Subject: Camera aircraft with its own launch station

Hello,

We watch building sites, festivals and flood works, and we build and maintain our own field equipment. Masts take too long to put up, and battery drones keep coming down. Please design a tethered camera multirotor with a launch station that also shelters it between flights. We need 20 a year. Our fitters will build and repair them, so everything that wears must be within reach of hand tools.

The aircraft must carry day and thermal cameras, up to 1.5 kg of payload, to 100 m within a minute, and stay there as long as there is mains power. Our sites give 230 V at 32 A. If the mains fails, it must come down under control. The emergency stop must be safe both on the ground and in the air.

One person opens and shuts the station from at least 5 m away, and shutting may take a minute and a half. It stands outdoors in rain. People will lean on whatever lies open beside the landing deck; allow 250 N.

Between jobs the aircraft rides inside the shut station and must not slide at 0.8 g. Shut, the station must fit our vans: 1.8 m long, 1.25 m wide and 1.7 m high at most. Two of us roll it up a ramp, so keep it under 200 kg. On site it must stand level where the ground falls by 40 mm across its feet.

Some stations will ride on our trucks instead. Their beds have four M10 fixing points on a rectangle of 800 × 900 mm, so the station proper must bolt straight to those, without its wheels.

Regards,
Field Equipment

The designer's answer:

**What 100 m of tether asks of the aircraft**

The aircraft comes to about 8 kg with its cameras. I add the full 1.5 kg of payload, 2 kg of hanging tether and a steady 15 N of winch tension: 11.5 × 9.81 + 15 = 128 N. Six 15-inch propellers at 9,000 rpm should lift about 205 N, an estimate still to be tested.

The rotors sit in three coaxial pairs, 425 mm from the centre. Six single arms would waste less lift, but they double the tubes and clamps and put three more pods round the cameras. The arms are 30 × 1 mm aluminium tube, held in split saddles between two 2 mm plates.

**Power up a thin cable**

At full power the rotors take 120 A at 50 V. The tether's two 0.75 mm² cores have about 5 Ω, so 50 V from the ground would be lost in the cable. At 800 V the current is 8.3 A and the loss 42 V. The price is a 1 kg converter on the tail arm, with its own fan and fairing.

A 44.4 V, 2.6 Ah battery takes over when the tether dies. It holds 115 Wh; hover takes 50 × 59 = 2,950 W, so it lasts 140 s. Coming down at 2 m/s takes 50 s.

**A deck smaller than the rotors**

The truck's 900 mm spacing puts the end rails' centres at ±450 mm, so the base is 930 mm wide over its 30 mm tube. The tail motor's pod reaches 475 mm from the deck's middle, which gives a length of 1,000 mm.

Blades that stopped at random would reach 425 × sin 60° + 190 = 558 mm sideways. Walls outside that, with their drives, would make the station over 1.3 m wide, too wide for the van. So each motor has an absolute encoder, two pins key the propeller to it, and the controllers park the blades along the walls. The lids can't close until all six are parked.

**A shelter that lies flat**

A lift-off hood is simplest. In 12 mm plywood it has about 3.1 m² and weighs 25 kg, and nobody can lift it from 5 m away. Two rigid half-shells could be driven, but open they'd leave roof panels standing upright beside the landing deck. I choose lids that fold down:

- Two side lids rise first, and two flaps on each fold in as end walls.
- Two end lids rise outside the flaps, and their outer leaves drop as the roof.

Open, the flaps fill the corners round the deck. The end walls are double when shut, and I accept that weight. The boards are 12 mm plywood: 3 mm aluminium weighs the same, 8 kg/m², and is at most a sixth as stiff.

**Ten actuators and their levers**

Each lid has a 2,500 N self-locking actuator, pinned to the base's middle post and to a clevis 200 mm from the hinge. Its lever is shortest when shut, 62 mm, which gives 155 N m. Open, the lever is 211 mm and gives 527 N m, against about 56 N m from an end lid's weight. The pin stands 50 mm off the board, so a stall puts 125 N m into the plywood; a foot 180 mm long spreads it.

Flaps and leaves have 750 N actuators, which push on forks at the ends of steel bars under the panels. At the shortest lever, 50 mm, they give 37 N m.

A lean on a flap mustn't reach its actuator. Both flaps of a side lid lie on a 20 × 30 mm tube that runs 170 mm past their hinges; at 200 mm the shut station would be 1.30 m wide, 50 mm too much for the van. With 250 N at the tip, 500 mm out, and the flap's own weight, its end carries about 775 N: 775 × 171 / 1,438 mm³ = 92 MPa, well within 6063-T6's yield of about 170 MPa.

**The winch also ties the aircraft down**

The drum holds 110 m of 4 mm tether in four layers on a 200 mm core. A 400 W servo drives it through 5:1 gears and a 20:60 belt, at 200 rpm and 17 N m. Even on the bottom layer that is 2.1 m/s, or 47 s for 100 m. A screw-driven carriage lays the turns, and its sheave swivels to face the fairlead in the deck.

For transport I considered clamps on the deck, but they need an exact landing and more drives. The winch can pull with 17 / 0.1125 = 151 N on a full drum, so it draws the aircraft down with 120 N and brakes. With payload the aircraft weighs 93 N; at a friction of 0.4 its feet hold (120 + 93) × 0.4 = 85 N, or 0.9 g.

When the aircraft pulls tether out, the servo generates. At the 25 N m peak that is 524 W; a 4.7 Ω resistor switched in at 53 V takes 598 W.

**Base and trolley**

The base is welded 6063 tube with 2 mm walls. Its height of 500 mm follows from the winch plates, which reach 495 mm under the deck. Four M10 bolts hold it to the trolley or the truck, with steel sleeves so that they don't crush the tubes.

The trolley is 40 mm steel tube on four 200 mm braked castors. Four jacks stand 1,380 × 1,000 mm apart, and at full reach lift the wheels 45 mm off the ground.

**Processes for 20 a year**

This number pays for no injection moulds or castings. Frames are sawn tube, sheet is laser-cut with simple bends, and boards are routed. Clevises and clamps are milled; bearing seats are turned in one chucking where they must run true. The dome and belly are vacuum-formed ASA, which needs only a plug but asks for draft. The tail fairing and belt guard are printed in PA12. Motors, supplies, actuators, castors, jacks and cameras are bought.

**Stops and wiring**

A pendant on a 10 m lead carries a stop and two hold-to-run buttons. Any stop opens a safety relay, which cuts the lids, the 800 V and a radio link to the aircraft. On the deck the loss of that link disconnects the battery, so the rotors have no source. Aloft the aircraft lands on its battery first, while the winch takes in the dead tether. Opening a hatch stops the winch at once.

Each lid's leads pass a gland in the skin below it. The operators' two network leads plug into the left skin; laid across a lid, they would have to be taken in before it closes. Rotor leads run inside the arms.

**Assembly and repair**

The winch is built on the bench, slid into the frame from the side and shimmed. Skins, floor and wired tray follow, then trolley, hatches, lids and aircraft. Two hatches open over winch and electronics, and a cover in one end reaches the fuses even with the aircraft held down. The battery drops out through a door in the belly; two M4 screws free the tether's anchor.

**Check against the brief**

- 1.5 kg to 100 m within a minute: the winch needs 47 s; lift and climb to be tested.
- 230 V, 32 A, for as long as the mains lasts: to be tested. The tether supply gives up to 6.7 kW of the available 7.36 kW, so losses, winch and controls share about 0.7 kW. Full rotor power is tight; hover is not. With the supplies' losses and the winch pulling, full power needs 6.7 + 0.6 + 0.48 = 7.8 kW, which is too much: the computer must hold back rotors or winch, to limits still to be set.
- Mains failure: missed, because the winch has no power then, so the tether falls slack and the aircraft must land clear of it. The winch and its controls need a standby battery for 140 s, its size and place still to be worked out. The relay's timer already lets the winch run that long, as the aircraft's own battery lasts 140 s. The radio link dies with the mains too, but its receiver cuts that battery only at touch-down; a limit of 90 s could drop an aircraft that is still aloft. The descent takes 50 s, to be tested in wind. The sensing of touch-down is to be tested too, since a missed one leaves the rotors on the battery.
- Emergency stop: provided for both cases, to be tested. For the winch, an aircraft on the deck but off its sensors still counts as aloft, so after a stop it may pull for up to 140 s; until that time is over nobody may touch the aircraft or the tether. That isn't safe enough: the relay needs a way to end the delay at once, such as a second press.
- Shutting: 20 + 6 + 20 + 5 = 51 s of the 90 s, met. The pendant's lead meets the 5 m, but the habit below doesn't.
- Rain: to be tested. Seals close the roof's edges, but the gap at the lid roots stays open, so the shelter isn't dust-tight. With the lids open, rain falls through the fairlead about 60 mm from the bare lid driver boards, which need a splash guard.
- 250 N lean: the flaps' rests hold, but a lean at a flap's tip twists the side board with 250 × 0.945 = 236 N m; whether board and hinges bear that has still to be worked out. At the middle of a side board's or inner leaf's edge the actuator holds: 250 × 0.57 + 56 = 199 N m against 527. Missed on the outer leaves. Their actuators hold well under 100 N at the tip, so nobody may lean there and snow must be cleared. The leaves need rests like the flaps', set to their slope, and notches in the eaves at their roots to let these through; at 200 mm past the hinges the rests make the shut station 1.66 m high, still under 1.7 m. Their fastening to the boards has still to be worked out.
- 0.8 g: 0.9 g calculated; the friction is to be tested.
- Size shut: 1.52 × 1.24 × 1.52 m with the cranks turned in, against 1.8 × 1.25 × 1.7 m, met.
- Mass: the parts add up to about 167 kg of the 200 kg, met.
- Levelling: 45 mm for a fall of 40 mm, met.
- Truck fixing: 800 × 900 mm, met. Each bolt needs a 5 mm spacer, because screw heads stand 4 mm proud under the floor; four come with each truck station, but aren't drawn yet.
- Repair with hand tools: most wearing parts are screwed or pinned, but the hinges are riveted and must be drilled out, which takes a hand drill and riveting tools. The drum's bearings need a puller, and those bonded into sheave and carriage need heat. Reach to the winch is to be tested.

One habit remains for the crew. The aircraft must land with its skids over the deck sensors or be moved by hand. On command from the flight station an aircraft off its sensors lifts and lands again, but until a trial shows that this brings it onto them, the 5 m is missed there.

Open points, not yet in the model that follows:

- Holding up release: standby battery, leaf rests, trial of the repeat landing, twist of the side boards, power limits, an end to the winch's delay, splash guard, spacers for the truck stations.

design.py (build123d, millimetres) builds the pieces and their assembly, and ends with product, the parts list, where each made piece names the folder of its shop programs. Its other words: bodies: what moves as one, the first standing still; joins: how the copies of a body hold; joints: a tree, each at 0 in the pose drawn; stops: copies that meet at the end of a range; loops: pins that close a linkage; couples: gears, screws, belts and cables; cables: drawn only; order: each copy with the way it comes from, and how far; show: about six seconds of the product at work; beside: lies by the product; slings: cloth or cord fast to two bodies; yearly: how many are made in a year; spec: the ratings, loads, sizes and flows of such a product; drives: what moves each axis; tools: tool points with their payload. Part 1 of 6:

FILE: design.py
"""Tethered camera multirotor on its fold-out launch station, which stands on a castor trolley with four jacks."""

import math
from collections import defaultdict, namedtuple
from contextlib import contextmanager
from functools import cache

from build123d import *


UP, DOWN, RIGHT, LEFT, BACK, FRONT = (0, 0, 1), (0, 0, -1), (1, 0, 0), (-1, 0, 0), (0, 1, 0), (0, -1, 0)
BOTH = (1, -1)
ON_BASE = (Align.CENTER, Align.CENTER, Align.MIN)
HANGING = (Align.CENTER, Align.CENTER, Align.MAX)
Drilled = namedtuple("Drilled", "at along d depth thread", defaults=(0,))  # thread: the tapped depth


def pattern(x, y, centre=(0, 0)):
    """The four corners of a rectangle that reaches x and y to each side."""
    return [(centre[0] + i * x, centre[1] + j * y) for i in BOTH for j in BOTH]


def polar(radius, angle):
    return radius * math.cos(math.radians(angle)), radius * math.sin(math.radians(angle))


def circle_of(radius, count, first=0):
    return [polar(radius, first + k * 360 / count) for k in range(count)]


# ---- Fasteners
PITCH = {3: 0.5, 4: 0.7, 5: 0.8, 6: 1, 8: 1.25, 10: 1.5, 12: 1.5, 20: 1.5, 22: 1}
CLEAR = {3: 3.4, 4: 4.5, 5: 5.5, 6: 6.6, 8: 9, 10: 11}
RIVET_HOLE, TAPPING_PILOT, TAPPING_CLEAR, PRESS_HOLE = 4.1, 3.2, 4.8, 4.2
WASHER_T, PENNY_T, SMALL_WASHER_T = 1.6, 1.5, 0.5
CLINCH = {3: (4.2, 6.3, 1.5), 4: (5.4, 7.9, 2)}  # self-clinching nuts: hole, body, height
LEAD_IN = 0.5  # chamfer at the mouth of a bore
CLOCK_PIN, CLOCK_PIN_L, CLOCK_PIN_AT, CLOCK_PIN_HOLE = 4, 20, 11, 4.1  # a dowel beside each clevis's screw

# ---- Base frame and skins
DECK, DECK_X, DECK_Y, BASE_H = 880, 500, 465, 500
TUBE, TUBE_CORNER, TOP_RAIL_H, WALL = 30, 0.5, 40, 2
BASE_Z = DECK - BASE_H
INNER_X, INNER_Y = DECK_X - TUBE, DECK_Y - TUBE
POST_L = BASE_H - TUBE - TOP_RAIL_H
RAIL_Z, RAIL_TOP = BASE_Z + TUBE / 2, BASE_Z + TUBE
FLOOR_BEARER_X, DECK_BEARER_Y = 160, 39
SKIN_T, SKIN_BEND, LEDGE_W, SKIN_GAP, NOTCH_PLAY = 1.5, 1.5, 16, 2, 6
SKIN_LAP, SKIN_FIT = 4, 1  # the relief for a bearer's welds ends behind the rail; beyond it the skin fits round the bearer
SKIN_SCREWS, SKIN_SCREW_DROP = (-380, -110, 110, 380), 31
FLOOR_SCREWS = pattern(DECK_X - TUBE / 2, 250) + pattern(FLOOR_BEARER_X, 150)
STAND_BOLTS = pattern(400, DECK_Y - TUBE / 2)
SLEEVE_D, SLEEVE_WALL, SLEEVE_HOLE = 14, 1.5, 14.5  # crush sleeves where bolts cross a tube
GLAND_AT, GLAND_WAYS, LID_LEAD = (-75, 350), circle_of(4, 3, 30), 5  # M24 gland for three leads
LEDGE_SEAL_W, LEDGE_SEAL_H, LEDGE_SEAL_FITTED = 12, 3, 2  # hollow seals under all four edges of each hatch
DRAINS, BOLT_ROOM = pattern(300, 350) + [(0, 60)], 20
FAN_AT, FAN, FAN_T, FAN_THROAT, FAN_PITCH, FAN_HOLE = (260, 310), 120, 25, 114, 105, 4.4  # 120 mm fan
LOUVRE, LOUVRE_SEAT, LOUVRE_PITCH = (124, 124, 12), 3, 15
STOP_AT, STOP_HOLE, SOCKET_AT, SOCKET_HOLE = (-250, 340), 22.5, (120, 150), 24.5  # 22 mm button, M24 socket
INLET_D, PENDANT_SOCKET_AT, SKIN_STUD = 32, (-250, 150), (180, 150)
OPERATOR_SOCKETS = ((190, 150), (260, 150))  # in the left skin, clear of the lids
BREAKER_AT, BREAKER, BREAKER_FLANGE, BREAKER_SCREWS = (-150, 110), (56, 84, 72), (88, 112, 3), pattern(36, 48)
PENDANT_AT, PENDANT = (600, 1700), (75, 190, 55)  # lies beyond the reach of the lids
SERVICE_AT, SERVICE_WAY, COVER_LAP = (-265, 185), (300, 250), 20  # the near skin opens in front of the fuses
COVER_POST = (7.1, 3.5)  # the cover is screwed tight to M4 standoffs, which leave its foam 2 thick
INTERLOCK, INTERLOCK_X, INTERLOCK_GAP = (40, 29, 18), 250, 5  # a coded switch under each hatch's free edge
INTERLOCK_SCREW, INTERLOCK_DROP, SWITCH_SEAT, TAG_SEAT = 11, 7, 14, 22
RESISTOR_AT, RESISTOR, RESISTOR_TAB = (270, 200), (60, 240, 30), (15, 2)  # the winch's braking resistor, cooled by the floor

# ---- Stand
BEAM, BEAM_CORNER, CROSS_BEAM_L, LONG_BEAM_X = 40, 4, 1510, 480
STAND_TOP, STAND_Y = BASE_Z - SKIN_T, DECK_Y - TUBE / 2
LONG_BEAM_L = 2 * STAND_Y + BEAM
CASTOR_Y, CASTOR_PLATE, CASTOR_BOLTS = 365, (135, 105, 8), pattern(52.5, 40)  # castor plate of 105 x 80 holes
CASTOR_TOP = STAND_TOP - 2 * BEAM - CASTOR_PLATE[2]
WHEEL_D, WHEEL_W, AXLE_D, AXLE_DROP, TRAIL, CASTOR_FLANGE = 200, 50, 20, 145, 55, 4
PEDAL_W, PEDAL_REACH = 44, 140
JACK_X, JACK_D, JACK_LEG_D, JACK_BOLT_X, JACK_FLANGE_T = 690, 48, 40, 38, 6
JACK_Y, JACK_BOLT_Z = 500, STAND_TOP - BEAM / 2
JACK_BOTTOM, JACK_TOP, JACK_LEG_L, JACK_LEAD, FOOT_D, FOOT_T = 150, 470, 310, 4, 90, 5
CRANK_L, CRANK_D, CRANK_Z = 165, 30, 492
CRANK_ANGLES = {(1, -1): 22, (1, 1): -100, (-1, 1): -80, (-1, -1): 80}

# ---- Boards, edgings and hinges. In a lid, u runs out from its hinge, v along the hinge and w up from the edging's top.
BOARD_T, EDGE_W, EDGE_T, SEAM = 12, 20, 2, 1
EDGE_H = BOARD_T + 2 * EDGE_T
BOARD_TOP, BOARD_MID, BOARD_UNDER = -EDGE_T, -EDGE_H / 2, -EDGE_T - BOARD_T
HINGE_L, HINGE_W, HINGE_T, KNUCKLE_R, HINGE_PIN = 60, 20, 2, 4.5, 5
ROOT_HINGE_T = 3
HINGE_RIVET_U, HINGE_RIVET_V = 12, 20
SIDE_L, FLAP_Y, FLAP_L, FLAP_START = 565, 445, 500, 15
SIDE_HINGES, FLAP_HINGES, SIDE_NOTCH, SIDE_NOTCH_U = (-385, 0, 385), (53, 513), (56, 55), 452
SEAL_W, SEAL_T, SEAL_FROM, SEAL_TO = 24, 2, 88, 420
INNER_L, OUTER_L, LEAF_TILT = 570, 465, 13
END_HINGES, LEAF_HINGES, END_NOTCH, END_NOTCH_V = (-415, 0, 415), (-330, 330), (46, 44), 425
NOTCH_CORNER = 6  # the router's round
RIDGE_SEAL = (2 * (DECK_X - EDGE_T), 12, 2.5)  # on each leaf's tip; the two meet when the roof is shut
LIP_REACH, LIP_RISE, LIP_BULB, LIP_FOOT = 11, 6, 10, (14, 1.5)  # a sponge bulb on top of each wall, which the roof squeezes by 1.5
FLAP_LIP_FROM, FLAP_LIP_RISE = 55, 3  # a flap's begins beyond the strap, and is stuck higher, clear of the roof's hinge
EAVE_LAP, EAVE_REACH, EAVE_T = 25, 30, 1.5  # under each outer leaf's root; shut, it sheds the roof's water outside the end wall
REST, REST_U, REST_REACH, REST_RIVETS = (20, 30), 330, 170, (370, 415)  # a tube under each side board, on which both open flaps lie
RAIL_W, RAIL_H = 50, 20
RAIL_V = DECK_X - RAIL_W / 2
INNER_RAIL_RIVETS, OUTER_RAIL_RIVETS = (35, 202, 368, 535), (33, 190, 276, 433)
STRAP_T, STRAP_PLATE_T, INNER_PLATE, OUTER_PLATE = 1, 2, (24, 380), (172, 458)
HATCH_Y, HATCH_L, HATCH_HALF, HATCH_HINGES = 45, 388, 467, (-415, -138, 138, 415)
STRIP_T = 18
WINDOW_AT, WINDOW, BEZEL_W, PANE_T = (195, 145), (304, 196), 20, 3
PANE_LEDGE, PANE_LAP, PANE_PLAY = 5, 3, 1  # the pane is bedded in a rebate under the bezel
LATCH_AT, LATCH_HOLE, LATCH_PLATE = {"Winch hatch": (338, -32), "Service hatch": (338, 0)}, 22, (56, 110, 3)
CAM_DROP, CAM_T, CAM_REACH, CAM_SQUARE = BOARD_T + EDGE_T + LEDGE_SEAL_FITTED + SKIN_T, 3, 38, 7
CAM_W, CAM_RAMP = 18, (6, 1.8)
PULL_AT, PULL = (292, -255), (70, 36, 8)
DECK_SENSOR_AT, DECK_SENSOR = (250, -315), (16, 80, 8)  # under the end of a skid
FAIRLEAD, FAIRLEAD_WINDOW, FAIRLEAD_SCREWS = (84, 86, 20), 60, pattern(36, 37)
ROLLER_D, ROLLER_L, ROLLER_X, ROLLER_PIN, ROLLER_PIN_L, ROLLER_PLAY = 20, 59, 12.5, 10, 80, 0.1
FAIRLEAD_ROUND, CHEEK_W, CHEEK_H = 3, 46, 21  # two cheeks under the deck carry a second pair of rollers

# ---- Lid drives
Actuator = namedtuple("Actuator", "rod tube thick motor motor_l offset lug gear tube_l rod_l pin")
LARGE = Actuator(25, 40, 50, 48, 110, 50, 32, 44, 365, 320, 10)  # 250 mm stroke
SMALL = Actuator(20, 30, 38, 36, 76, 38, 20, 30, 240, 200, 6)  # 110 mm stroke
Clevis = namedtuple("Clevis", "length width slot base height ear pin")
ROOT_CLEVIS, SMALL_CLEVIS = Clevis(52, 38, 26, 14, 50, 13, 10), Clevis(36, 31, 21, 14, 28, 9, 6)
ROOT_BOLT_U, BASE_CLEVIS_Z, ANCHOR_U = 200, 440, 325
LID_FOOT, FOOT_FILLET = 180, 9  # spreads the root actuator's 125 N m over the plywood
HORN = 50  # the horn's pin lies so far behind and under its hinge
BAR_FROM, BAR_TO, BAR_W, BAR_T, BAR_BOLTS = -34, 235, 30, 6, (45, 220)
FORK_SCREWS, FORK_THROAT, FORK_FOOT = (-25, -9), -36, 16
FORK_DROP = HORN - KNUCKLE_R - BOARD_T - BAR_T
PIN_PLAY, PIN_HEAD, PIN_TIP = 0.05, 3, 3
CLIPS = {6: (5, 11, 0.7), 10: (8, 16, 1), 8: (6, 12, 0.7)}  # DIN 6799 by shaft: groove, outside, thickness

# ---- Winch; its sizes across the axis are taken from the drum's centre
DRUM_Y, DRUM_Z = 245, DECK - 260
CORE_D, CORE_WALL, CORE_L, FLANGE_D, FLANGE_T = 200, 3, 200, 270, 4
SPOKES, SPOKE_R, SPOKE_SLOT = 16, (42, 78), 9
SPACER_D, SPACER_R = 12, 90.9
TETHER_D, COIL_D = 4, 229  # 110 m in four layers
TETHER_SLOT, TETHER_SLOT_R, TETHER_SLOT_ANGLE = (20, 8), 105, 77  # the inner end leaves through the flange
DRUM_CLAMP, DRUM_CLAMP_R, DRUM_CLAMP_ANGLE, DRUM_CLAMP_SCREW = (20, 56, 20), 90, 45, 15
SHIM, PLATE_T = (30, 35, 2), 8  # shims take up the scatter of the welded frame
PLATE_X = FLOOR_BEARER_X - TUBE / 2 - SHIM[2] - PLATE_T
STUB_X = CORE_L / 2 + FLANGE_T
STUB_FLANGE, STUB_SPIGOT, STUB_SCREWS, STUB_SHOULDER = (60, 8), 30, circle_of(23, 4, 45), 31
JOURNAL, BEARING_D, BEARING_W = 25, 52, 15  # bearing 6205
JOURNAL_D, END_FLOAT = JOURNAL + 0.01, 0.3  # k6; the float at each end takes up the flanges' scatter
STUB_BORE, STUB_SET_Z, STUB_WAY, STUB_WAY_Z, PULLEY_SEAT, PULLEY_X, PULLEY_L, PULLEY_HUB = 12, 22, 7, 12, 20, 153, 30, 12
KEY, KEY_L, KEY_DEPTH, KEYWAY = 6, 20, 3.5, 5.97  # DIN 6885 in a P9 keyway
HOUSING_D, HOUSING_SPIGOT, HOUSING_L, HOUSING_LIP, HOUSING_SCREWS = 90, 62, 18, 45, circle_of(38, 4, 45)
HOUSING_FLANGE, STAY_AT = 6, (0, -56)  # a rubber stay keeps the slip ring from turning
BEARING_X = PLATE_X + PLATE_T + HOUSING_FLANGE - HOUSING_L
BELT_PITCH, BELT_W, BELT_CENTRES, PULLEY_TEETH, PINION_TEETH = 5, 15, 197.4, 60, 20  # HTD 600-5M-15
SERVO_AT = (105, -math.sqrt(BELT_CENTRES**2 - 105**2))
SERVO, SERVO_PILOT, SERVO_SHAFT, SERVO_SHAFT_L, SERVO_SCREWS = 60, 50, 14, 35, circle_of(35, 4, 45)  # 60 mm servo gear
BELT_ANGLE, SERVO_SLIDE, SERVO_SLOT = math.degrees(math.atan2(SERVO_AT[1], SERVO_AT[0])), (-3, 1), 6  # the servo slides to tension the belt
GUARD_R, GUARD_WALL, GUARD_GAP, GUARD_H, GUARD_BOSS, GUARD_SEAT = (56, 27), 2, 8, 45, 14, 6
GUARD_BOSSES = (70, 130)  # along the belt
SCREW_AT, SHEAVE_AT, HOME_AT, GUIDE_SPACING = (-195, -139), (-175, -66), (-149, -139), 56
ROD_D, ROD_L = 10, 2 * PLATE_X
GUIDE_RODS = [(SCREW_AT[0] + s * GUIDE_SPACING / 2, SCREW_AT[1]) for s in BOTH]
GUARD_RODS = [(20, 160), (70, 160)]
WINCH_BOLTS = [(y, RAIL_Z - DRUM_Z) for y in (-210, 120)]
PLATE_OUTLINE = [(-233, -235), (140, -235), (140, -120), (84, 174), (6, 174), (-62, 40), (-215, -55), (-233, -130)]
PLATE_WINDOWS = [[(-130, -205), (50, -205), (50, -110), (-20, -70), (-130, -70)], [(-12, 72), (74, 72), (62, 138), (22, 138)]]
STEPPER, STEPPER_PILOT, STEPPER_SCREWS, LEAD_SCREW, SCREW_LEAD = 42, 22, pattern(15.5, 15.5), 8, 4  # NEMA 17
CARRIAGE_T, CARRIAGE_FROM, CARRIAGE_TO, CARRIAGE_H, WIND_TRAVEL = 56, -47, 54, 30, 96
LINEAR_BUSH, SWITCH_HOLE, SWITCH_GAP = (19, 55), 8.5, 1  # LM10LUU; proximity switch M8 x 1
SWIVEL_LUG, SWIVEL_LIP, SWIVEL_SPACER, SWIVEL_SWING = 16, 18, (8.1, 12, 5), 19
SHEAVE_ARM_W, SHEAVE_ARM_HUB, SHEAVE_ARM_CHEEK, SHEAVE_ARM_BOSS = 40, 10, 12, 12
NUT_D, NUT_SCREW = 10.2, 8
SHEAVE_D, SHEAVE_W, SHEAVE_ROOT, SHEAVE_GROOVE, SHEAVE_FLARE, SHEAVE_LIP = 92, 12, 80, 6, 20, 18
SHEAVE_WINDOWS, SHEAVE_WINDOW = circle_of(25, 6), 16
SHEAVE_R = (SHEAVE_ROOT + TETHER_D) / 2
SWIVEL_AT = (SHEAVE_AT[0], SHEAVE_AT[1] - SHEAVE_R)  # the sheave swings about the tether as it comes from the drum
SMALL_BEARING, BOND_GAP = (8, 22, 7), 0.05  # bearing 608, held by retaining compound
KEEPER_R = SHEAVE_D / 2 + 1  # the arm's hub keeps a slack tether in the groove
LOAD_PIN, LOAD_PIN_PLAY, LOAD_PIN_FLAT, LOAD_PIN_TAIL, LOAD_ANGLE = 8, 0.03, 2.5, 5, 45  # f7 in H7; its flat lies square to the tether's pull
KEEPER_PLATE, KEEPER_PLAY, KEEPER_SCREWS = (13, 22, 2), 0.05, ((-10, 6), (-10, -6))  # it lies in the pin's slot, as in DIN 15058
KEEPER_SLOT = 2.3
COLLAR_D, COLLAR_W = 20, 10  # DIN 705

# ---- Electrical tray: centre and size of each unit
TRAY, TRAY_Y, TRAY_T, TRAY_LIP, TRAY_BEND = (820, 350), -240, 2, 15, 2
TRAY_TOP = RAIL_TOP + TRAY_T
TRAY_SCREWS = pattern(FLOOR_BEARER_X, 156)
UNITS = {
    "Tether supply": ((-260, -62), (250, 165, 130)),
    "Winch supply": ((12, -92), (190, 105, 30)),
    "Control supply": ((290, -92), (190, 105, 30)),
    "Winch drive": ((-325, 95), (120, 80, 35)),
    "Station computer": ((-160, 95), (130, 90, 45)),
}
EARTH_STUD, EARTH_THREAD, EARTH_STUD_L, LOCK_WASHER_T = (360, 10), 5, 12, 0.5
LUG_T, LUG_REACH, LUG_H, LUG_W, LUG_BARREL, EARTH_LEAD = 1, 11, 15, 10, 6.5, 5  # for 6 mm2
FRAME_EARTH_Y, RIVET_NUT = -35, (7, 10, 1)  # rivet nut: hole, flange, its height
BUSH_HOLE, BUSH_BORE, GROMMET_HOLE, GROMMET_BORE = 9, 7, 12, 9
UNIT_TAB, UNIT_TAB_T, TERMINAL_STRIP, TERMINAL_PITCH = 8, 2, (12, 8), 13
DIN_AT, DIN_L, DIN_SCREW = (85, 8), 380, 182  # top-hat rail 35 x 7.5
MODULES = {"Stop transmitter": (-72, 36), "Contactor": (-30, 45), "Insulation monitor": (12, 36), "Safety relay": (66, 68), "Stepper driver": (113, 23),
           "Brake chopper": (144, 36), "Terminal block": (178, 28), "Earth block": (226, 64)}  # place along the tray and width
MODULE_L, MODULE_H = 76, 66
DRIVER_AT, DRIVER_BOARD, DRIVER_SCREWS, PCB_T, STANDOFF_L = ((45, 106), (290, 106)), (150, 90), pattern(70, 40) + [(0, 40), (0, -40)], 1.6, 10
DRIVER_PLUGS = {**{k: (28 * (k - 2), 28) for k in range(5)}, "supply": (-48, -32), "permit": (-66, -24), "bus in": (30, -34), "bus out": (50, -34)}
PLUG_H = 10

# ---- Aircraft; heights are taken from its feet
AIRCRAFT_X, AIRCRAFT_Z = 25, DECK + BOARD_TOP
CEILING = 100000  # 100 m on the tether
ARM_ANGLES, MOTOR_R, ARM_Z, ARM_D, ARM_WALL, ARM_START = (0, 120, 240), 425, 297, 30, 1, 35
SADDLE, SADDLE_GAP, SADDLE_SCREW, SADDLE_R = (12, 48, 18), 0.5, 19.5, (50, 95)
ARM_PIN, ARM_PIN_L = 3, 6  # clocks the arm in its inner saddle
MOUNT, MOUNT_CORNER, MOUNT_SCREW, MOUNT_FLOOR, WIRE_HOLE = (50, 46, 21), 5, 20, 4, 10
POD_DOWEL = (8, WIRE_HOLE + 0.04, 8)  # hollow and sprung; clocks the pod on the arm and leads the wires
ARM_END = MOTOR_R + MOUNT[0] / 2 - 3
CENTRE_T = 2
LOWER_Z, UPPER_Z = ARM_Z - SADDLE[2] - CENTRE_T, ARM_Z + SADDLE[2]
CENTRE_OUTLINE = [(108, 28), (55, 85), (-30, 107), (-78, 80), (-125, 38)]  # one half
MOTOR_D, MOTOR_H, MOTOR_SCREWS, PROP_SHAFT, PROP_HUB = 48, 34, circle_of(12.5, 4, 45), 6, (20, 10)
PROP_PINS, PROP_PIN = ((0, 6), (0, -6)), (3, 4)  # key the blades to the encoder's zero
PROP_TIP = MOTOR_H + PROP_HUB[1] + 8
BLADE = [(5, 12, 5, 14), (32, 24, 4, 19), (58, 34, 3.5, 18), (84, 34, 3, 14), (110, 30, 3, 11), (137, 25, 2, 9), (164, 19, 2, 7), (190, 8, 1, 6)]  # radius, chord, thickness, pitch
BLADE_ANGLES = {"tail": (50, -51), "far": (15, 102), "near": (91, 171)}  # upper and lower
PARKED = {"tail": 90, "far": 0, "near": 0}
DOME, DOME_Z, DOME_WALL, DOME_ARC = (190, 135, 76), 347, 1.6, (6, 81)  # half length, half width, height; from rim to crown
DOME_POST_D, DOME_SEAT, DOME_WASHER = 10, (30, 3), (34, 3)
BELLY_X, BELLY_WALL, BELLY_DRAFT = -10, 2.5, 0.16  # draft: the share of its flare that is straight
BELLY_BOTTOM, BELLY_RIM = (240, 105, 80), (350, 150, 118)  # height, half length, half width
BELLY_END = 107  # it is trimmed off here, and opens into the tail pod
BELLY_POSTS, BELLY_POST_D, POST_SPIGOT = pattern(85, 30, (BELLY_X, 0)), 10, 6
CAMERA_WAYS, BATTERY_WAY_Z = ((-109, 62), (-109, -62)), 258
BATTERY, BATTERY_PLAY, BATTERY_GRIP, PAD = (150, 90, 30), 1.5, (50, 44, 10), (40, 30, 10)
BATTERY_SOCKET_AT, BATTERY_SOCKET, BATTERY_SOCKET_SCREWS = (54, 36), (22, 18, 21), ((50, 31), (61, 40))
DOOR, DOOR_CORNER, DOOR_T, GASKET_T, GASKET_FITTED = (186, 98), 18, 3, 3, 2
CONVERTER, CONVERTER_CORNER, CONVERTER_X, CONVERTER_SADDLES = (76, 104, 48), 14, 148, (-18, 18)
POWER_WAY, DATA_WAY = (118, 34), (114, -21)  # its leads rise from its top
FIN_H, FIN_PITCH, FIN_GAP, TETHER_PLUG, TETHER_PLUG_X = 20, 3, 2, (16, 24), -24
COOLER, COOLER_T, COOLER_X, COOLER_SCREWS = 50, 15, 10, ((20, 20), (-20, -20))  # a 50 mm fan under the fins
TAIL_POD = [(210, 39, 46, 148), (214, 45, 53, 148), (225, 54, 64, 148), (240, 60, 72, 146), (262, 73, 80, 137), (290, 84, 85, 128),
            (320, 80, 84, 124), (348, 60, 78, 120)]  # height, half length, half width, centre
TAIL_WALL, TAIL_GAP = 2.4, 0.8  # the gap: to the belly, and between the halves
TAIL_SCREWS, TAIL_BOSS, TAIL_SEAT, TAIL_WELL = ((16, -30), (-16, -30)), 12, 5, 8  # into each side of the converter
LEG_D, LEG_X, LEG_BEND, SKID_Y, SKID_D, SKID_L, SKID_Z = 14, 30, 200, 295, 10, 630, 8
SKID_WALL = 2
SKID_MAGNET = (6, 10)  # in each end of a skid, for the deck sensors
SKID_CAP = (12, 14, 1)  # across, length, wall
LEG_Z, LEG_BLOCK, LEG_BLOCK_Y = LOWER_Z - 13, (80, 24, 28), 74
LEG_FOOT, FOOT_SPIGOT, GLUE_GAP = 22, 16, 0.1  # a plug, flush with the leg, takes the skid
TIE_D, TIE_HOLE, TIE_Z, TIE_FORK = 3, 3.2, 17.5, 215  # two cords tie the legs together, and lead the tether between the cameras
ANCHOR_FLANGE, ANCHOR_D, ANCHOR_H, ANCHOR_TAIL, ANCHOR_SCREWS = (40, 16, 4), 16, 40, 14, ((0, 14), (0, -14))  # under the battery door
ESC, ESC_R, ESC_SIDE, ESC_WAY_R = (36, 22, 8), 56, 11.5, 64
PDB_D, PDB_HOLE, PDB_SCREWS = 96, 14, circle_of(22, 3, 60)
PDB_PLUG_R, PDB_PLUG_SIDE, PDB_TETHER, PDB_BATTERY, PDB_12V = 39, 9, 0, 120, 240
PDB_CHARGER, PDB_CHARGER_R = 180, 31
PDB_PILOT, PDB_PILOT_AT = 300, (30, 12)  # the autopilot's own 12 V
AUTOPILOT, AUTOPILOT_X, MODEM, MODEM_X = (44, 44, 16), -98, (34, 54, 16), 73
SIDE_MODULE, RECEIVER_AT, CHARGER_AT = (44, 18, 12), (8, 80), (8, -80)
GIMBAL_X, GIMBAL_Y, GIMBAL_FACING = 16, 80, 310
DAMPERS, DAMPER = pattern(18, 55), (10, 12)
CARRIER, CARRIER_GAP = (52, 204, 3), 94
CARRIER_BRIDGE, CARRIER_REACH, CARRIER_ACCESS = 20, 71, 8  # it goes round behind the battery
CARRIER_Z = BELLY_BOTTOM[0] - DAMPER[1] - CARRIER[2]
GIMBAL_D, GIMBAL_H, GIMBAL_BORE, GIMBAL_SCREW = 35, 20, 7, 11
YOKE_W, YOKE_T, YOKE_BEND, YOKE_REACH, YOKE_DROP, YOKE_WAY = 40, 2, 2, 52, 68, 14
YOKE_SLOT, YOKE_SLOT_Z = (22, 10), 36
TILT_BEARING, TILT_SEAT, TILT_PIVOT_L = (3, 10, 4), 10.03, YOKE_T + GIMBAL_H  # bearing 623 on a standoff, across from the tilt motor
CRADLE_REACH, CAMERA_H, CAMERA_SCREW = YOKE_REACH - YOKE_T - GIMBAL_H, 60, 10
CAMERAS = {"Day": (72, 52, 40, 12), "Thermal": (60, 48, 32, 14)}  # length, width, lens, its length


# ======== Features that many pieces share

def drill(holes):
    """Cuts holes; a blind tapped one runs on at its core size and ends in the drill's point."""
    for hole in holes:
        mouth = Plane(origin=hole.at, z_dir=hole.along)
        with Locations(mouth):
            Cylinder(hole.d / 2, hole.thread or hole.depth, align=ON_BASE, mode=Mode.SUBTRACT)
        if 0 < hole.thread < hole.depth:
            core = (hole.d - PITCH[hole.d]) / 2
            with Locations(mouth):
                Cylinder(core, hole.depth, align=ON_BASE, mode=Mode.SUBTRACT)
            with Locations(mouth.offset(hole.depth)):
                Cone(core, 0, core * math.tan(math.radians(31)), align=ON_BASE, mode=Mode.SUBTRACT)


def lead_in(at, along, d):
    with Locations(Plane(origin=at, z_dir=along)):
        Cone(d / 2 + LEAD_IN, d / 2, LEAD_IN, align=ON_BASE, mode=Mode.SUBTRACT)


def circles(points, d, mode=Mode.SUBTRACT):
    with Locations(*points):
        Circle(d / 2, mode=mode)


def disc(d, z0, z1, at=(0, 0), mode=Mode.ADD):
    with Locations((*at, z0)):
        Cylinder(d / 2, z1 - z0, align=ON_BASE, mode=mode)


def block(x, y, z, mode=Mode.ADD):
    """A box from and to the given pairs."""
    with Locations((sum(x) / 2, sum(y) / 2, sum(z) / 2)):
        Box(abs(x[1] - x[0]), abs(y[1] - y[0]), abs(z[1] - z[0]), mode=mode)


def turn(profile, mode=Mode.ADD):
    """Revolves (radius, z) points about Z."""
    with BuildSketch(Plane.XZ, mode=Mode.PRIVATE) as half:
        Polygon(*profile, align=None)
    revolve(half.sketch, Axis.Z, mode=mode)


def mitre(x, y, way):
    """Cuts the end that points along way at 45 degrees through (x, y); the piece is longest toward +Y."""
    split(bisect_by=Plane(origin=(x, y, 0), z_dir=(-way, 1, 0)))


def box_tube(length, width, height, holes, mitred=False, corner=TUBE_CORNER):
    with BuildPart() as tube:
        with BuildSketch(Plane.YZ):
            RectangleRounded(width, height, corner)
            RectangleRounded(width - 2 * WALL, height - 2 * WALL, max(corner - WALL, 0.2), mode=Mode.SUBTRACT)
        extrude(amount=length / 2, both=True)
        for way in BOTH if mitred else ():
            mitre(way * length / 2, width / 2, way)
        drill(holes)
    return tube.part


def round_tube(d, wall, length, holes=()):
    with BuildPart() as tube:
        with BuildSketch(Plane.YZ):
            Circle(d / 2)
            Circle(d / 2 - wall, mode=Mode.SUBTRACT)
        extrude(amount=length / 2, both=True)
        drill(holes)
    return tube.part


def flange(width, y, height, t, radius, way=1):
    """A bend along X and its upright leg, whose outer face is at y; the base ends where the bend begins."""
    with BuildSketch(Plane.YZ, mode=Mode.PRIVATE) as section:
        with Locations((y - way * (radius + t), radius + t)):
            Circle(radius + t)
            Circle(radius, mode=Mode.SUBTRACT)
        with Locations((y - way * (radius + t) / 2, (radius + t) / 2)):
            Rectangle(radius + t, radius + t, mode=Mode.INTERSECT)
        with Locations((y - way * t / 2, (height + radius + t) / 2)):
            Rectangle(t, height - radius - t)
    extrude(section.sketch, amount=width / 2, both=True)


def about_centre(point, angle):
    return tuple(Vector(point).rotate(Axis.Z, angle))[:2]


def hinge_rivets(hinges):
    return [v + s * HINGE_RIVET_V for v in hinges for s in BOTH]


# ======== Stand

def sleeved(at, along, size, bolt=10):
    """A bolt's hole through a box tube, opened up in the first wall for its sleeve."""
    return [Drilled(at, along, CLEAR[bolt], size), Drilled(at, along, SLEEVE_HOLE, WALL)]


CROSS_BEAM_HOLES = [hole for x, y in STAND_BOLTS if y > 0 for hole in sleeved((x, 0, -BEAM / 2), UP, BEAM)] + [
    hole for s in BOTH for k in BOTH for hole in sleeved((s * JACK_X + k * JACK_BOLT_X, -BEAM / 2, 0), BACK, BEAM)]
CASTOR_PLATE_HOLES = [Drilled((*p, CASTOR_PLATE[2]), DOWN, 8, CASTOR_PLATE[2], CASTOR_PLATE[2]) for p in CASTOR_BOLTS]


@cache
def make_cross_beam():
    return box_tube(CROSS_BEAM_L, BEAM, BEAM, CROSS_BEAM_HOLES, corner=BEAM_CORNER)


@cache
def make_long_beam():
    return box_tube(LONG_BEAM_L, BEAM, BEAM, [], corner=BEAM_CORNER)


@cache
def make_beam_sleeve():
    return round_tube(SLEEVE_D, SLEEVE_WALL, BEAM - WALL)


@cache
def make_rail_sleeve():
    return round_tube(SLEEVE_D, SLEEVE_WALL, TUBE - WALL)


@cache
def make_castor_plate():
    with BuildPart() as plate:
        with BuildSketch():
            RectangleRounded(*CASTOR_PLATE[:2], 8)
        extrude(amount=CASTOR_PLATE[2])
        drill(CASTOR_PLATE_HOLES)
    return plate.part


# ======== Base frame; each tube lies along X with its outer face toward +Y

def skin_pilots(z, more=()):
    return [Drilled((x, -TUBE / 2, z), BACK, TAPPING_PILOT, WALL) for x in (*SKIN_SCREWS, *more)]


def top_rail_holes(hinges, more=()):
    return skin_pilots(TOP_RAIL_H / 2 - SKIN_SCREW_DROP, more) + [
        Drilled((x, TUBE / 2 - HINGE_RIVET_U, TOP_RAIL_H / 2), DOWN, RIVET_HOLE, WALL) for x in hinge_rivets(hinges)]


def floor_pilots(x):
    return [Drilled((y, 0, -TUBE / 2), UP, TAPPING_PILOT, WALL) for across, y in FLOOR_SCREWS if across == x]


INTERLOCK_SCREWS = [INTERLOCK_X + s * INTERLOCK_SCREW for s in BOTH]
SIDE_TOP_HOLES, END_TOP_HOLES = top_rail_holes(SIDE_HINGES), top_rail_holes(END_HINGES, INTERLOCK_SCREWS)
SIDE_BOTTOM_HOLES = skin_pilots(0) + floor_pilots(DECK_X - TUBE / 2)
END_BOTTOM_HOLES = skin_pilots(0) + [hole for x, y in STAND_BOLTS if y > 0 for hole in sleeved((x, 0, TUBE / 2), DOWN, TUBE)]
CORNER_POST_HOLES = [Drilled((0, -TUBE / 2, 0), BACK, 4, WALL)]  # vent
CLEVIS_ON_POST = BASE_CLEVIS_Z - RAIL_TOP - POST_L / 2
MIDDLE_POST_HOLES = sleeved((CLEVIS_ON_POST, -TUBE / 2, 0), BACK, TUBE, 8) + [Drilled((CLEVIS_ON_POST + CLOCK_PIN_AT, TUBE / 2, 0), FRONT, CLOCK_PIN_HOLE, WALL)]
FLOOR_BEARER_HOLES = (floor_pilots(FLOOR_BEARER_X)
                      + [hole for y, z in WINCH_BOLTS for hole in sleeved((DRUM_Y + y, TUBE / 2, 0), FRONT, TUBE, 8)]
                      + [Drilled((y, 0, TUBE / 2), DOWN, TAPPING_PILOT, WALL) for y in [TRAY_Y + y for x, y in TRAY_SCREWS if x > 0]]
                      + [Drilled((FRAME_EARTH_Y, 0, TUBE / 2), DOWN, RIVET_NUT[0], WALL)])
STRIP_RIVET_Y = HATCH_Y - HINGE_RIVET_U
DECK_BEARER_HOLES = [Drilled((x, STRIP_RIVET_Y - DECK_BEARER_Y, TUBE / 2), DOWN, RIVET_HOLE, WALL) for x in hinge_rivets(HATCH_HINGES)] + [
    Drilled((x, y - DECK_BEARER_Y, TUBE / 2), DOWN, TAPPING_PILOT, WALL) for x, y in FAIRLEAD_SCREWS if y > 0]


@cache
def make_side_top_rail():
    return box_tube(2 * DECK_Y, TUBE, TOP_RAIL_H, SIDE_TOP_HOLES, mitred=True)


@cache
def make_end_top_rail():
    return box_tube(2 * DECK_X, TUBE, TOP_RAIL_H, END_TOP_HOLES, mitred=True)


@cache
def make_side_bottom_rail():
    return box_tube(2 * DECK_Y, TUBE, TUBE, SIDE_BOTTOM_HOLES, mitred=True)


@cache
def make_end_bottom_rail():
    return box_tube(2 * DECK_X, TUBE, TUBE, END_BOTTOM_HOLES, mitred=True)


@cache
def make_corner_post():
    return box_tube(POST_L, TUBE, TUBE, CORNER_POST_HOLES)


@cache
def make_middle_post():
    return box_tube(POST_L, TUBE, TUBE, MIDDLE_POST_HOLES)


@cache
def make_floor_bearer():
    return box_tube(2 * INNER_Y, TUBE, TUBE, FLOOR_BEARER_HOLES)


@cache
def make_deck_bearer():
    return box_tube(2 * INNER_X, TUBE, TUBE, DECK_BEARER_HOLES)


# ======== Skins, seen from inside, with y = 0 at the frame's underside

SKIN_H = BASE_H - EDGE_H - LEDGE_SEAL_FITTED
SKIN_SCREW_POINTS = [(x, y) for x in SKIN_SCREWS for y in (TUBE / 2, BASE_H - SKIN_SCREW_DROP)]
FAN_SCREWS = pattern(FAN_PITCH / 2, FAN_PITCH / 2, FAN_AT)
SKIN_ROOT = SKIN_H - SKIN_BEND - SKIN_T
SIDE_LEDGE = (DECK_BEARER_Y + TUBE / 2 + NOTCH_PLAY, INNER_Y - LEDGE_W - 1)  # from the deck bearers to the end skin's ledge
SKIN_STUD_HOLES = [Drilled((*SKIN_STUD, SKIN_T), DOWN, EARTH_THREAD, SKIN_T)]
INTERLOCK_POINTS = [(x, BASE_H - SKIN_SCREW_DROP) for x in INTERLOCK_SCREWS]
COVER_SCREWS = [(i * (SERVICE_WAY[0] + COVER_LAP) / 2, j * (SERVICE_WAY[1] + COVER_LAP) / 2) for i in (-1, 0, 1) for j in (-1, 0, 1) if i or j]
COVER_POSTS = [(SERVICE_AT[0] + x, SERVICE_AT[1] + y) for x, y in COVER_SCREWS]
COVER_POST_HOLES = [Drilled((*p, SKIN_T), DOWN, COVER_POST[0], SKIN_T) for p in COVER_POSTS]


def skin_blank(half_width):
    with Locations((0, (SKIN_ROOT + SKIN_GAP) / 2)):
        Rectangle(2 * (half_width - SKIN_GAP), SKIN_ROOT - SKIN_GAP)
    circles(SKIN_SCREW_POINTS, TAPPING_CLEAR)
    circles([(0, BASE_CLEVIS_Z - BASE_Z)], BOLT_ROOM)
    circles([GLAND_AT], SOCKET_HOLE)


def side_skin(mains):
    """Its top edge is bent in as the ledges under the ends of both hatches."""
    with BuildPart() as skin:
        with BuildSketch():
            skin_blank(INNER_Y)
            with Locations((0, BASE_H)):
                RectangleRounded(2 * SIDE_LEDGE[0], 2 * (TOP_RAIL_H - SKIN_LAP), 3, mode=Mode.SUBTRACT)
            with Locations(*[(s * DECK_BEARER_Y, BASE_H - STRIP_T) for s in BOTH]):
                Rectangle(TUBE + 2 * SKIN_FIT, 2 * (TUBE + SKIN_FIT), mode=Mode.SUBTRACT)
            circles([FAN_AT], FAN_THROAT)
            circles(FAN_SCREWS, CLEAR[4])
            circles([STOP_AT], STOP_HOLE)
            circles([SOCKET_AT], INLET_D + 0.5 if mains else SOCKET_HOLE)
            circles([PENDANT_SOCKET_AT] if mains else OPERATOR_SOCKETS, SOCKET_HOLE)
            if mains:
                with Locations(BREAKER_AT):
                    RectangleRounded(BREAKER[0] + 1, BREAKER[1] + 1, 3, mode=Mode.SUBTRACT)
                    circles(BREAKER_SCREWS, CLEAR[4])
        extrude(amount=SKIN_T)
        flange(2 * SIDE_LEDGE[1], SKIN_H, LEDGE_W, SKIN_T, SKIN_BEND)
        block((-SIDE_LEDGE[0], SIDE_LEDGE[0]), (SKIN_ROOT, SKIN_H), (0, LEDGE_W), Mode.SUBTRACT)
        drill(SKIN_STUD_HOLES if mains else [])
    return skin.part


@cache
def make_side_skin():
    return side_skin(False)


@cache
def make_mains_skin():
    return side_skin(True)


def end_skin(service):
    """Its top edge is bent in as the ledge on which a hatch rests."""
    with BuildPart() as skin:
        with BuildSketch():
            skin_blank(INNER_X)
            with Locations(*[(s * FLOOR_BEARER_X, 0) for s in BOTH]):
                RectangleRounded(TUBE + 2 * NOTCH_PLAY, 2 * (TUBE - SKIN_LAP), 3, mode=Mode.SUBTRACT)
                Rectangle(TUBE + 2 * SKIN_FIT, 2 * (TUBE + SKIN_FIT), mode=Mode.SUBTRACT)
            circles(INTERLOCK_POINTS, TAPPING_CLEAR)
            if service:
                with Locations(SERVICE_AT):
                    RectangleRounded(*SERVICE_WAY, 10, mode=Mode.SUBTRACT)
        extrude(amount=SKIN_T)
        flange(2 * (INNER_X - SKIN_GAP), SKIN_H, LEDGE_W, SKIN_T, SKIN_BEND)
        drill(COVER_POST_HOLES if service else [])
    return skin.part


@cache
def make_end_skin():
    return end_skin(False)


@cache
def make_service_skin():
    return end_skin(True)


def cover_blank(hole):
    RectangleRounded(SERVICE_WAY[0] + 2 * COVER_LAP, SERVICE_WAY[1] + 2 * COVER_LAP, COVER_LAP / 2)
    circles(COVER_SCREWS, hole)


@cache
def make_service_cover():
    with BuildPart() as cover:
        with BuildSketch():
            cover_blank(CLEAR[4])
        extrude(amount=SKIN_T)
    return cover.part


@cache
def make_cover_gasket():
    with BuildPart() as gasket:
        with BuildSketch():
            cover_blank(COVER_POST[0] + 1)
            RectangleRounded(*SERVICE_WAY, 10, mode=Mode.SUBTRACT)
        extrude(amount=GASKET_T)
    return gasket.part


RESISTOR_SCREWS = [(RESISTOR_AT[0], RESISTOR_AT[1] + s * (RESISTOR[1] + RESISTOR_TAB[0]) / 2) for s in BOTH]


@cache
def make_floor():
    with BuildPart() as floor:
        with BuildSketch():
            RectangleRounded(2 * DECK_X, 2 * DECK_Y, 5)
            circles(FLOOR_SCREWS, TAPPING_CLEAR)
            circles(STAND_BOLTS, CLEAR[10])
            circles(DRAINS, 8)
            circles(RESISTOR_SCREWS, CLEAR[4])
        extrude(amount=SKIN_T)
    return floor.part


def unit_screws(name):
    (x, y), size = UNITS[name]
    return [(x + s * (size[0] / 2 + UNIT_TAB), y) for s in BOTH]


DIN_SCREWS = [(DIN_AT[0] + k * DIN_SCREW, DIN_AT[1]) for k in (-1, 0, 1)]
DRIVER_POSTS = [(x + i, y + j) for x, y in DRIVER_AT for i, j in DRIVER_SCREWS]
TRAY_NUTS = [p for name in UNITS for p in unit_screws(name)] + DIN_SCREWS
TRAY_HOLES = [Drilled((*p, TRAY_T), DOWN, d, TRAY_T) for points, d in ((TRAY_NUTS, CLINCH[4][0]), (DRIVER_POSTS, PRESS_HOLE), ([EARTH_STUD], EARTH_THREAD)) for p in points]


@cache
def make_tray():
    with BuildPart() as tray:
        with BuildSketch():
            Rectangle(TRAY[0], TRAY[1] - 2 * (TRAY_BEND + TRAY_T))
            circles(TRAY_SCREWS, TAPPING_CLEAR)
        extrude(amount=TRAY_T)
        for way in BOTH:
            flange(TRAY[0], way * TRAY[1] / 2, TRAY_LIP, TRAY_T, TRAY_BEND, way)
        drill(TRAY_HOLES)
    return tray.part


@cache
def make_lid_driver_board():
    with BuildPart() as board:
        with BuildSketch():
            Rectangle(*DRIVER_BOARD)
            circles(DRIVER_SCREWS, 3.2)
        extrude(amount=PCB_T)
    return board.part


# ======== Lid boards: x is u and y is v, about their middle plane

def board(u, v, rivets=(), bolts=(), cutouts=(), t=BOARD_T):
    """cutouts: centre and size of each notch or window."""
    with BuildPart() as panel:
        with BuildSketch():
            with Locations((sum(u) / 2, sum(v) / 2)):
                Rectangle(u[1] - u[0], v[1] - v[0])
            for centre, size in cutouts:
                with Locations(centre):
                    RectangleRounded(*size, NOTCH_CORNER, mode=Mode.SUBTRACT)
            circles(rivets, RIVET_HOLE)
            for point, d in bolts:
                circles([point], d)
        extrude(amount=t / 2, both=True)
    return panel.part


EDGED = SEAM + EDGE_T
WINDOW_RIVETS = pattern((WINDOW[0] + BEZEL_W) / 2, (WINDOW[1] + BEZEL_W) / 2)
REST_POINTS = [(REST_U, s * v) for v in REST_RIVETS for s in BOTH]
TAG_AT = (INNER_Y - SKIN_T - 1.5 * INTERLOCK[2] - INTERLOCK_GAP - HATCH_Y, -INTERLOCK_X)
TAG_SCREWS = [(TAG_AT[0], -x) for x in INTERLOCK_SCREWS]
TAG_PILOTS = [Drilled((*p, -BOARD_T / 2), UP, TAPPING_PILOT, BOARD_T - 1.5) for p in TAG_SCREWS]


@cache
def make_side_board():
    half = FLAP_Y - SEAM
    rivets = [(HINGE_RIVET_U, v) for v in hinge_rivets(SIDE_HINGES)] + [(u, s * (FLAP_Y - HINGE_RIVET_U)) for u in hinge_rivets(FLAP_HINGES) for s in BOTH]
    bolts = [(ROOT_BOLT_U, 0)] + [(FLAP_HINGES[1], s * (FLAP_Y - ANCHOR_U)) for s in BOTH]
    dowels = [(ROOT_BOLT_U + CLOCK_PIN_AT, 0)] + [(FLAP_HINGES[1], s * (FLAP_Y - ANCHOR_U + CLOCK_PIN_AT)) for s in BOTH]
    notches = [((SIDE_NOTCH_U, s * half), (SIDE_NOTCH[0], 2 * SIDE_NOTCH[1])) for s in BOTH]
    return board((EDGED, SIDE_L - EDGE_T), (-half, half), rivets + REST_POINTS, [(p, CLEAR[8]) for p in bolts] + [(p, CLOCK_PIN_HOLE) for p in dowels], notches)


@cache
def make_notch_plug(width, depth):
    """Closed-cell sponge that keeps the weather out of a board's notch; the board's edge lies along Y, and the board toward -X."""
    with BuildPart() as plug:
        with BuildSketch() as outline:
            Rectangle(depth, width, align=(Align.MAX, Align.CENTER))
            fillet(outline.vertices().group_by(Axis.X)[0], NOTCH_CORNER)
        extrude(amount=BOARD_T)
    return plug.part


@cache
def make_flap_board():
    """Here y runs out from the side lid's root."""
    rivets = [(HINGE_RIVET_U, v) for v in hinge_rivets(FLAP_HINGES)]
    return board((SEAM, FLAP_L - EDGE_T), (FLAP_START, SIDE_L - EDGE_T), rivets, [((u, FLAP_HINGES[1]), CLEAR[8]) for u in BAR_BOLTS])


@cache
def make_inner_leaf():
    rivets = ([(HINGE_RIVET_U, v) for v in hinge_rivets(END_HINGES)] + [(INNER_L - HINGE_RIVET_U, v) for v in hinge_rivets(LEAF_HINGES)]
              + [(u, s * RAIL_V) for u in INNER_RAIL_RIVETS for s in BOTH])
    notches = [((INNER_L - SEAM, s * END_NOTCH_V), (2 * END_NOTCH[0], END_NOTCH[1])) for s in BOTH]
    bolts = [((u, 0), CLEAR[8]) for u in (ROOT_BOLT_U, INNER_L - ANCHOR_U)] + [((ROOT_BOLT_U + CLOCK_PIN_AT, 0), CLOCK_PIN_HOLE)]
    return board((EDGED, INNER_L - SEAM), (EDGE_T - DECK_X, DECK_X - EDGE_T), rivets, bolts, notches)


@cache
def make_outer_leaf():
    rivets = [(HINGE_RIVET_U, v) for v in hinge_rivets(LEAF_HINGES)] + [(u, s * RAIL_V) for u in OUTER_RAIL_RIVETS for s in BOTH]
    return board((SEAM, OUTER_L - EDGE_T), (EDGE_T - DECK_X, DECK_X - EDGE_T), rivets, [((u, 0), CLEAR[8]) for u in BAR_BOLTS])

def hatch_board(name, rivets, cutout):
    with BuildPart() as hatch:
        add(board((EDGED, HATCH_L - EDGE_T), (EDGE_T - HATCH_HALF, HATCH_HALF - EDGE_T),
                  [(HINGE_RIVET_U, v) for v in hinge_rivets(HATCH_HINGES)] + rivets, [(LATCH_AT[name], LATCH_HOLE)], [cutout]))
        drill(TAG_PILOTS)
    return hatch.part


def window_size(more):
    return WINDOW[0] + 2 * more, WINDOW[1] + 2 * more


@cache
def make_winch_hatch():
    with BuildPart() as hatch:
        add(hatch_board("Winch hatch", [(WINDOW_AT[0] + u, WINDOW_AT[1] + v) for u, v in WINDOW_RIVETS], (WINDOW_AT, window_size(-PANE_LEDGE))))
        with BuildSketch(Plane(origin=(*WINDOW_AT, BOARD_T / 2))):
            RectangleRounded(*window_size(PANE_LAP + PANE_PLAY), 6)
        extrude(amount=-PANE_T, mode=Mode.SUBTRACT)
    return hatch.part


@cache
def make_service_hatch():
    return hatch_board("Service hatch", [], (PULL_AT, (PULL[0] - PULL[2], PULL[1] - PULL[2])))


@cache
def make_deck_strip():
    rivets = [(x, s * STRIP_RIVET_Y) for x in hinge_rivets(HATCH_HINGES) if x > 0 for s in BOTH]
    return board((FAIRLEAD[0] / 2 + SEAM, HATCH_HALF), (SEAM - HATCH_Y, HATCH_Y - SEAM), rivets, t=STRIP_T)


@cache
def make_window_bezel():
    with BuildPart() as bezel:
        with BuildSketch():
            RectangleRounded(*window_size(BEZEL_W), 3)
            RectangleRounded(*WINDOW, 6, mode=Mode.SUBTRACT)
            circles(WINDOW_RIVETS, RIVET_HOLE)
        extrude(amount=EDGE_T)
    return bezel.part


@cache
def make_window_pane():
    with BuildPart() as pane:
        with BuildSketch():
            RectangleRounded(*window_size(PANE_LAP), 6)
        extrude(amount=PANE_T)
    return pane.part


# ======== Edgings: a channel along X with its back on y = 0 and its legs toward -Y

Edging = namedtuple("Edging", "length mitres hinges", defaults=((), ()))
EDGINGS = {
    "Side root edging": Edging(2 * (FLAP_Y - SEAM), hinges=SIDE_HINGES),
    "Side edging": Edging(2 * (FLAP_Y - SEAM)),
    "Flap edging": Edging(FLAP_L - SEAM, (1,)),
    "Flap tip edging": Edging(SIDE_L - FLAP_START, (1,)),
    "End root edging": Edging(2 * (DECK_X - RAIL_W), hinges=END_HINGES),
    "Leaf tip edging": Edging(2 * (DECK_X - RAIL_W)),
    "Hatch hinge edging": Edging(2 * HATCH_HALF, BOTH, HATCH_HINGES),
    "Hatch front edging": Edging(2 * HATCH_HALF, BOTH),
    "Hatch end edging": Edging(HATCH_L - SEAM, BOTH),
}


def edging_holes(name):
    return [Drilled((x, SEAM - HINGE_RIVET_U, EDGE_H / 2), DOWN, RIVET_HOLE, EDGE_H) for x in hinge_rivets(EDGINGS[name].hinges)]


def edging(name):
    length, mitres, _ = EDGINGS[name]
    with BuildPart() as channel:
        with BuildSketch(Plane.YZ):
            Rectangle(EDGE_W, EDGE_H, align=(Align.MAX, Align.CENTER))
            with Locations((-EDGE_T, 0)):
                Rectangle(EDGE_W, BOARD_T, align=(Align.MAX, Align.CENTER), mode=Mode.SUBTRACT)
        extrude(amount=length / 2, both=True)
        for way in mitres:
            mitre(way * length / 2, 0, way)
        drill(edging_holes(name))
    return channel.part


@cache
def make_side_root_edging():
    return edging("Side root edging")


@cache
def make_side_edging():
    return edging("Side edging")


@cache
def make_flap_edging():
    return edging("Flap edging")


@cache
def make_flap_tip_edging():
    return edging("Flap tip edging")


@cache
def make_end_root_edging():
    return edging("End root edging")


@cache
def make_leaf_tip_edging():
    return edging("Leaf tip edging")


@cache
def make_hatch_hinge_edging():
    return edging("Hatch hinge edging")


@cache
def make_hatch_front_edging():
    return edging("Hatch front edging")


@cache
def make_hatch_end_edging():
    return edging("Hatch end edging")


INNER_RAIL_L, OUTER_RAIL_L = INNER_L - 2 * SEAM, OUTER_L - SEAM


def rail_holes(length, rivets):
    return [Drilled((u - SEAM - length / 2, -RAIL_W / 2, 0), DOWN, RIVET_HOLE, EDGE_T) for u in rivets]


def leaf_rail(length, rivets):
    """An angle with its corner on the X axis."""
    with BuildPart() as rail:
        with BuildSketch(Plane.YZ):
            Rectangle(RAIL_W, EDGE_T, align=Align.MAX)
            Rectangle(EDGE_T, RAIL_H, align=Align.MAX)
        extrude(amount=length / 2, both=True)
        drill(rail_holes(length, rivets))
    return rail.part


@cache
def make_inner_rail():
    return leaf_rail(INNER_RAIL_L, INNER_RAIL_RIVETS)


@cache
def make_outer_rail():
    return leaf_rail(OUTER_RAIL_L, OUTER_RAIL_RIVETS)


def under(plate, rivets):
    return [u for u in rivets if plate[0] < u < plate[1]]


def strap_plate(span, rivets):
    with BuildPart() as plate:
        with BuildSketch():
            with Locations((sum(span) / 2, 0)):
                RectangleRounded(span[1] - span[0], RAIL_W, 2)
            circles([(u, 0) for u in under(span, rivets)], RIVET_HOLE)
        extrude(amount=STRAP_PLATE_T)
    return plate.part


@cache
def make_inner_strap_plate():
    return strap_plate(INNER_PLATE, INNER_RAIL_RIVETS)


@cache
def make_outer_strap_plate():
    return strap_plate(OUTER_PLATE, OUTER_RAIL_RIVETS)


REST_L = 2 * (FLAP_Y + REST_REACH)
REST_HOLES = [Drilled((v, 0, REST[1] / 2), DOWN, RIVET_HOLE, WALL) for _, v in REST_POINTS]


@cache
def make_flap_rest():
    """A lean of 250 N on a flap's tip puts 775 N on its end and 92 MPa in it, and passes the flap's actuator by."""
    return box_tube(REST_L, *REST, REST_HOLES)


EAVE_V = (BAR_W / 2 + SEAM, DECK_X - EDGE_T - SEAM)


@cache
def make_eave():
    """From the horn bar to the rail; the rivets of the leaf's hinge pass through it."""
    with BuildPart() as eave:
        with BuildSketch():
            with Locations(((EAVE_LAP - EAVE_REACH) / 2, sum(EAVE_V) / 2)):
                RectangleRounded(EAVE_LAP + EAVE_REACH, EAVE_V[1] - EAVE_V[0], 3)
            circles([(HINGE_RIVET_U, v) for v in hinge_rivets(LEAF_HINGES) if v > 0], RIVET_HOLE)
        extrude(amount=EAVE_T)
    return eave.part


# ======== Lid drives

LEAF_ANCHOR = INNER_L - ANCHOR_U - ROOT_BOLT_U


def clevis_holes(size, foot=0):
    """A long foot also seats the clevis of a leaf's actuator."""
    seat = [Drilled((LEAF_ANCHOR + x, 0, 0), UP, d, size.base) for x, d in ((0, CLEAR[8]), (CLOCK_PIN_AT, CLOCK_PIN_HOLE))] if foot else []
    return [Drilled((0, 0, 0), UP, 8, size.base, size.base), Drilled((CLOCK_PIN_AT, 0, 0), UP, CLOCK_PIN, size.base), *seat]


def clevis(size, foot=0):
    with BuildPart() as fork:
        with BuildSketch(Plane.XZ) as outline:
            root = size.length / 2 - (FOOT_FILLET if foot else 0)
            flank = ear_flank((root, size.base), (0, size.height), size.ear)
            Polygon((-root, 0), (root, 0), (root, size.base), flank, (-flank[0], flank[1]), (-root, size.base), align=None)
            circles([(0, size.height)], 2 * size.ear, Mode.ADD)
            if foot:
                Rectangle(foot, size.base, align=(Align.CENTER, Align.MIN))
                fillet([v for v in outline.vertices() if math.isclose(abs(v.X), root) and math.isclose(v.Y, size.base)], FOOT_FILLET)
            circles([(0, size.height)], size.pin)
        extrude(amount=size.width / 2, both=True)
        with Locations((0, 0, size.base)):
            Box(foot or size.length, size.slot, 2 * size.height, align=ON_BASE, mode=Mode.SUBTRACT)
        lead_in((0, size.width / 2, size.height), FRONT, size.pin)
        drill(clevis_holes(size, foot))
    return fork.part


def ear_flank(point, centre, radius, side=1):
    """Where a line from the point touches the circle."""
    dx, dy = point[0] - centre[0], point[1] - centre[1]
    x, y = polar(radius, math.degrees(math.atan2(dy, dx) + side * math.acos(radius / math.hypot(dx, dy))))
    return centre[0] + x, centre[1] + y


@cache
def make_root_clevis():
    return clevis(ROOT_CLEVIS)


@cache
def make_lid_clevis():
    return clevis(ROOT_CLEVIS, LID_FOOT)


@cache
def make_small_clevis():
    return clevis(SMALL_CLEVIS)


FORK_HOLES = [Drilled((u, 0, 0), DOWN, 6, 18, 13) for u in FORK_SCREWS]
BAR_HOLES = [Drilled((u, 0, BAR_T), DOWN, 8, BAR_T, BAR_T) for u in BAR_BOLTS]
SUNK_HEAD = 13.44  # ISO 10642 M6


@cache
def make_horn_fork():
    """x = 0 lies under the hinge, z = 0 on the bar."""
    pin, ear = (-HORN, -FORK_DROP), SMALL_CLEVIS.ear
    with BuildPart() as fork:
        with BuildSketch(Plane.XZ):
            Polygon((0, 0), (FORK_THROAT, 0), ear_flank((FORK_THROAT, 0), pin, ear), ear_flank((0, -BAR_T - FORK_FOOT), pin, ear, -1), (0, -BAR_T - FORK_FOOT), align=None)
            circles([pin], 2 * ear, Mode.ADD)
            circles([pin], SMALL_CLEVIS.pin)
        extrude(amount=SMALL_CLEVIS.width / 2, both=True)
        block((FORK_THROAT, -2 * HORN), (-SMALL_CLEVIS.slot / 2, SMALL_CLEVIS.slot / 2), (0, -HORN), Mode.SUBTRACT)
        lead_in((-HORN, -SMALL_CLEVIS.width / 2, -FORK_DROP), BACK, SMALL_CLEVIS.pin)
        drill(FORK_HOLES)
    return fork.part


@cache
def make_horn_bar():
    with BuildPart() as bar:
        with BuildSketch():
            with Locations(((BAR_FROM + BAR_TO) / 2, 0)):
                RectangleRounded(BAR_TO - BAR_FROM, BAR_W, 4)
        extrude(amount=BAR_T)
        with Locations(*[(u, 0, BAR_T) for u in FORK_SCREWS]):
            CounterSinkHole(CLEAR[6] / 2, SUNK_HEAD / 2, counter_sink_angle=90)
        drill(BAR_HOLES)
    return bar.part


def pin_sizes(size):
    """Shank, head, groove and its width, and the z of the groove and the tip; the head bears on z = 0."""
    groove, _, clip = CLIPS[size.pin]
    start = size.width + 0.3
    return size.pin - PIN_PLAY, size.pin + 4, groove, clip + 0.05, start, start + clip + PIN_TIP


def clevis_pin(size):
    shank, head, groove, width, start, tip = pin_sizes(size)
    with BuildPart() as pin:
        turn([(0, -PIN_HEAD), (head / 2, -PIN_HEAD), (head / 2, 0), (shank / 2, 0), (shank / 2, start), (groove / 2, start),
              (groove / 2, start + width), (shank / 2, start + width), (shank / 2, tip), (0, tip)])
        chamfer(pin.edges().filter_by(GeomType.CIRCLE).sort_by(Axis.Z)[-1], 0.5)
    return pin.part


@cache
def make_root_pin():
    return clevis_pin(ROOT_CLEVIS)


@cache
def make_small_pin():
    return clevis_pin(SMALL_CLEVIS)


# ======== Fairlead

ROLLER_Z, LOWER_ROLLER_Z = FAIRLEAD[2] / 2, FAIRLEAD[2] / 2 - CHEEK_H
FAIRLEAD_HOLES = [Drilled((*p, FAIRLEAD[2]), DOWN, TAPPING_CLEAR, FAIRLEAD[2]) for p in FAIRLEAD_SCREWS]
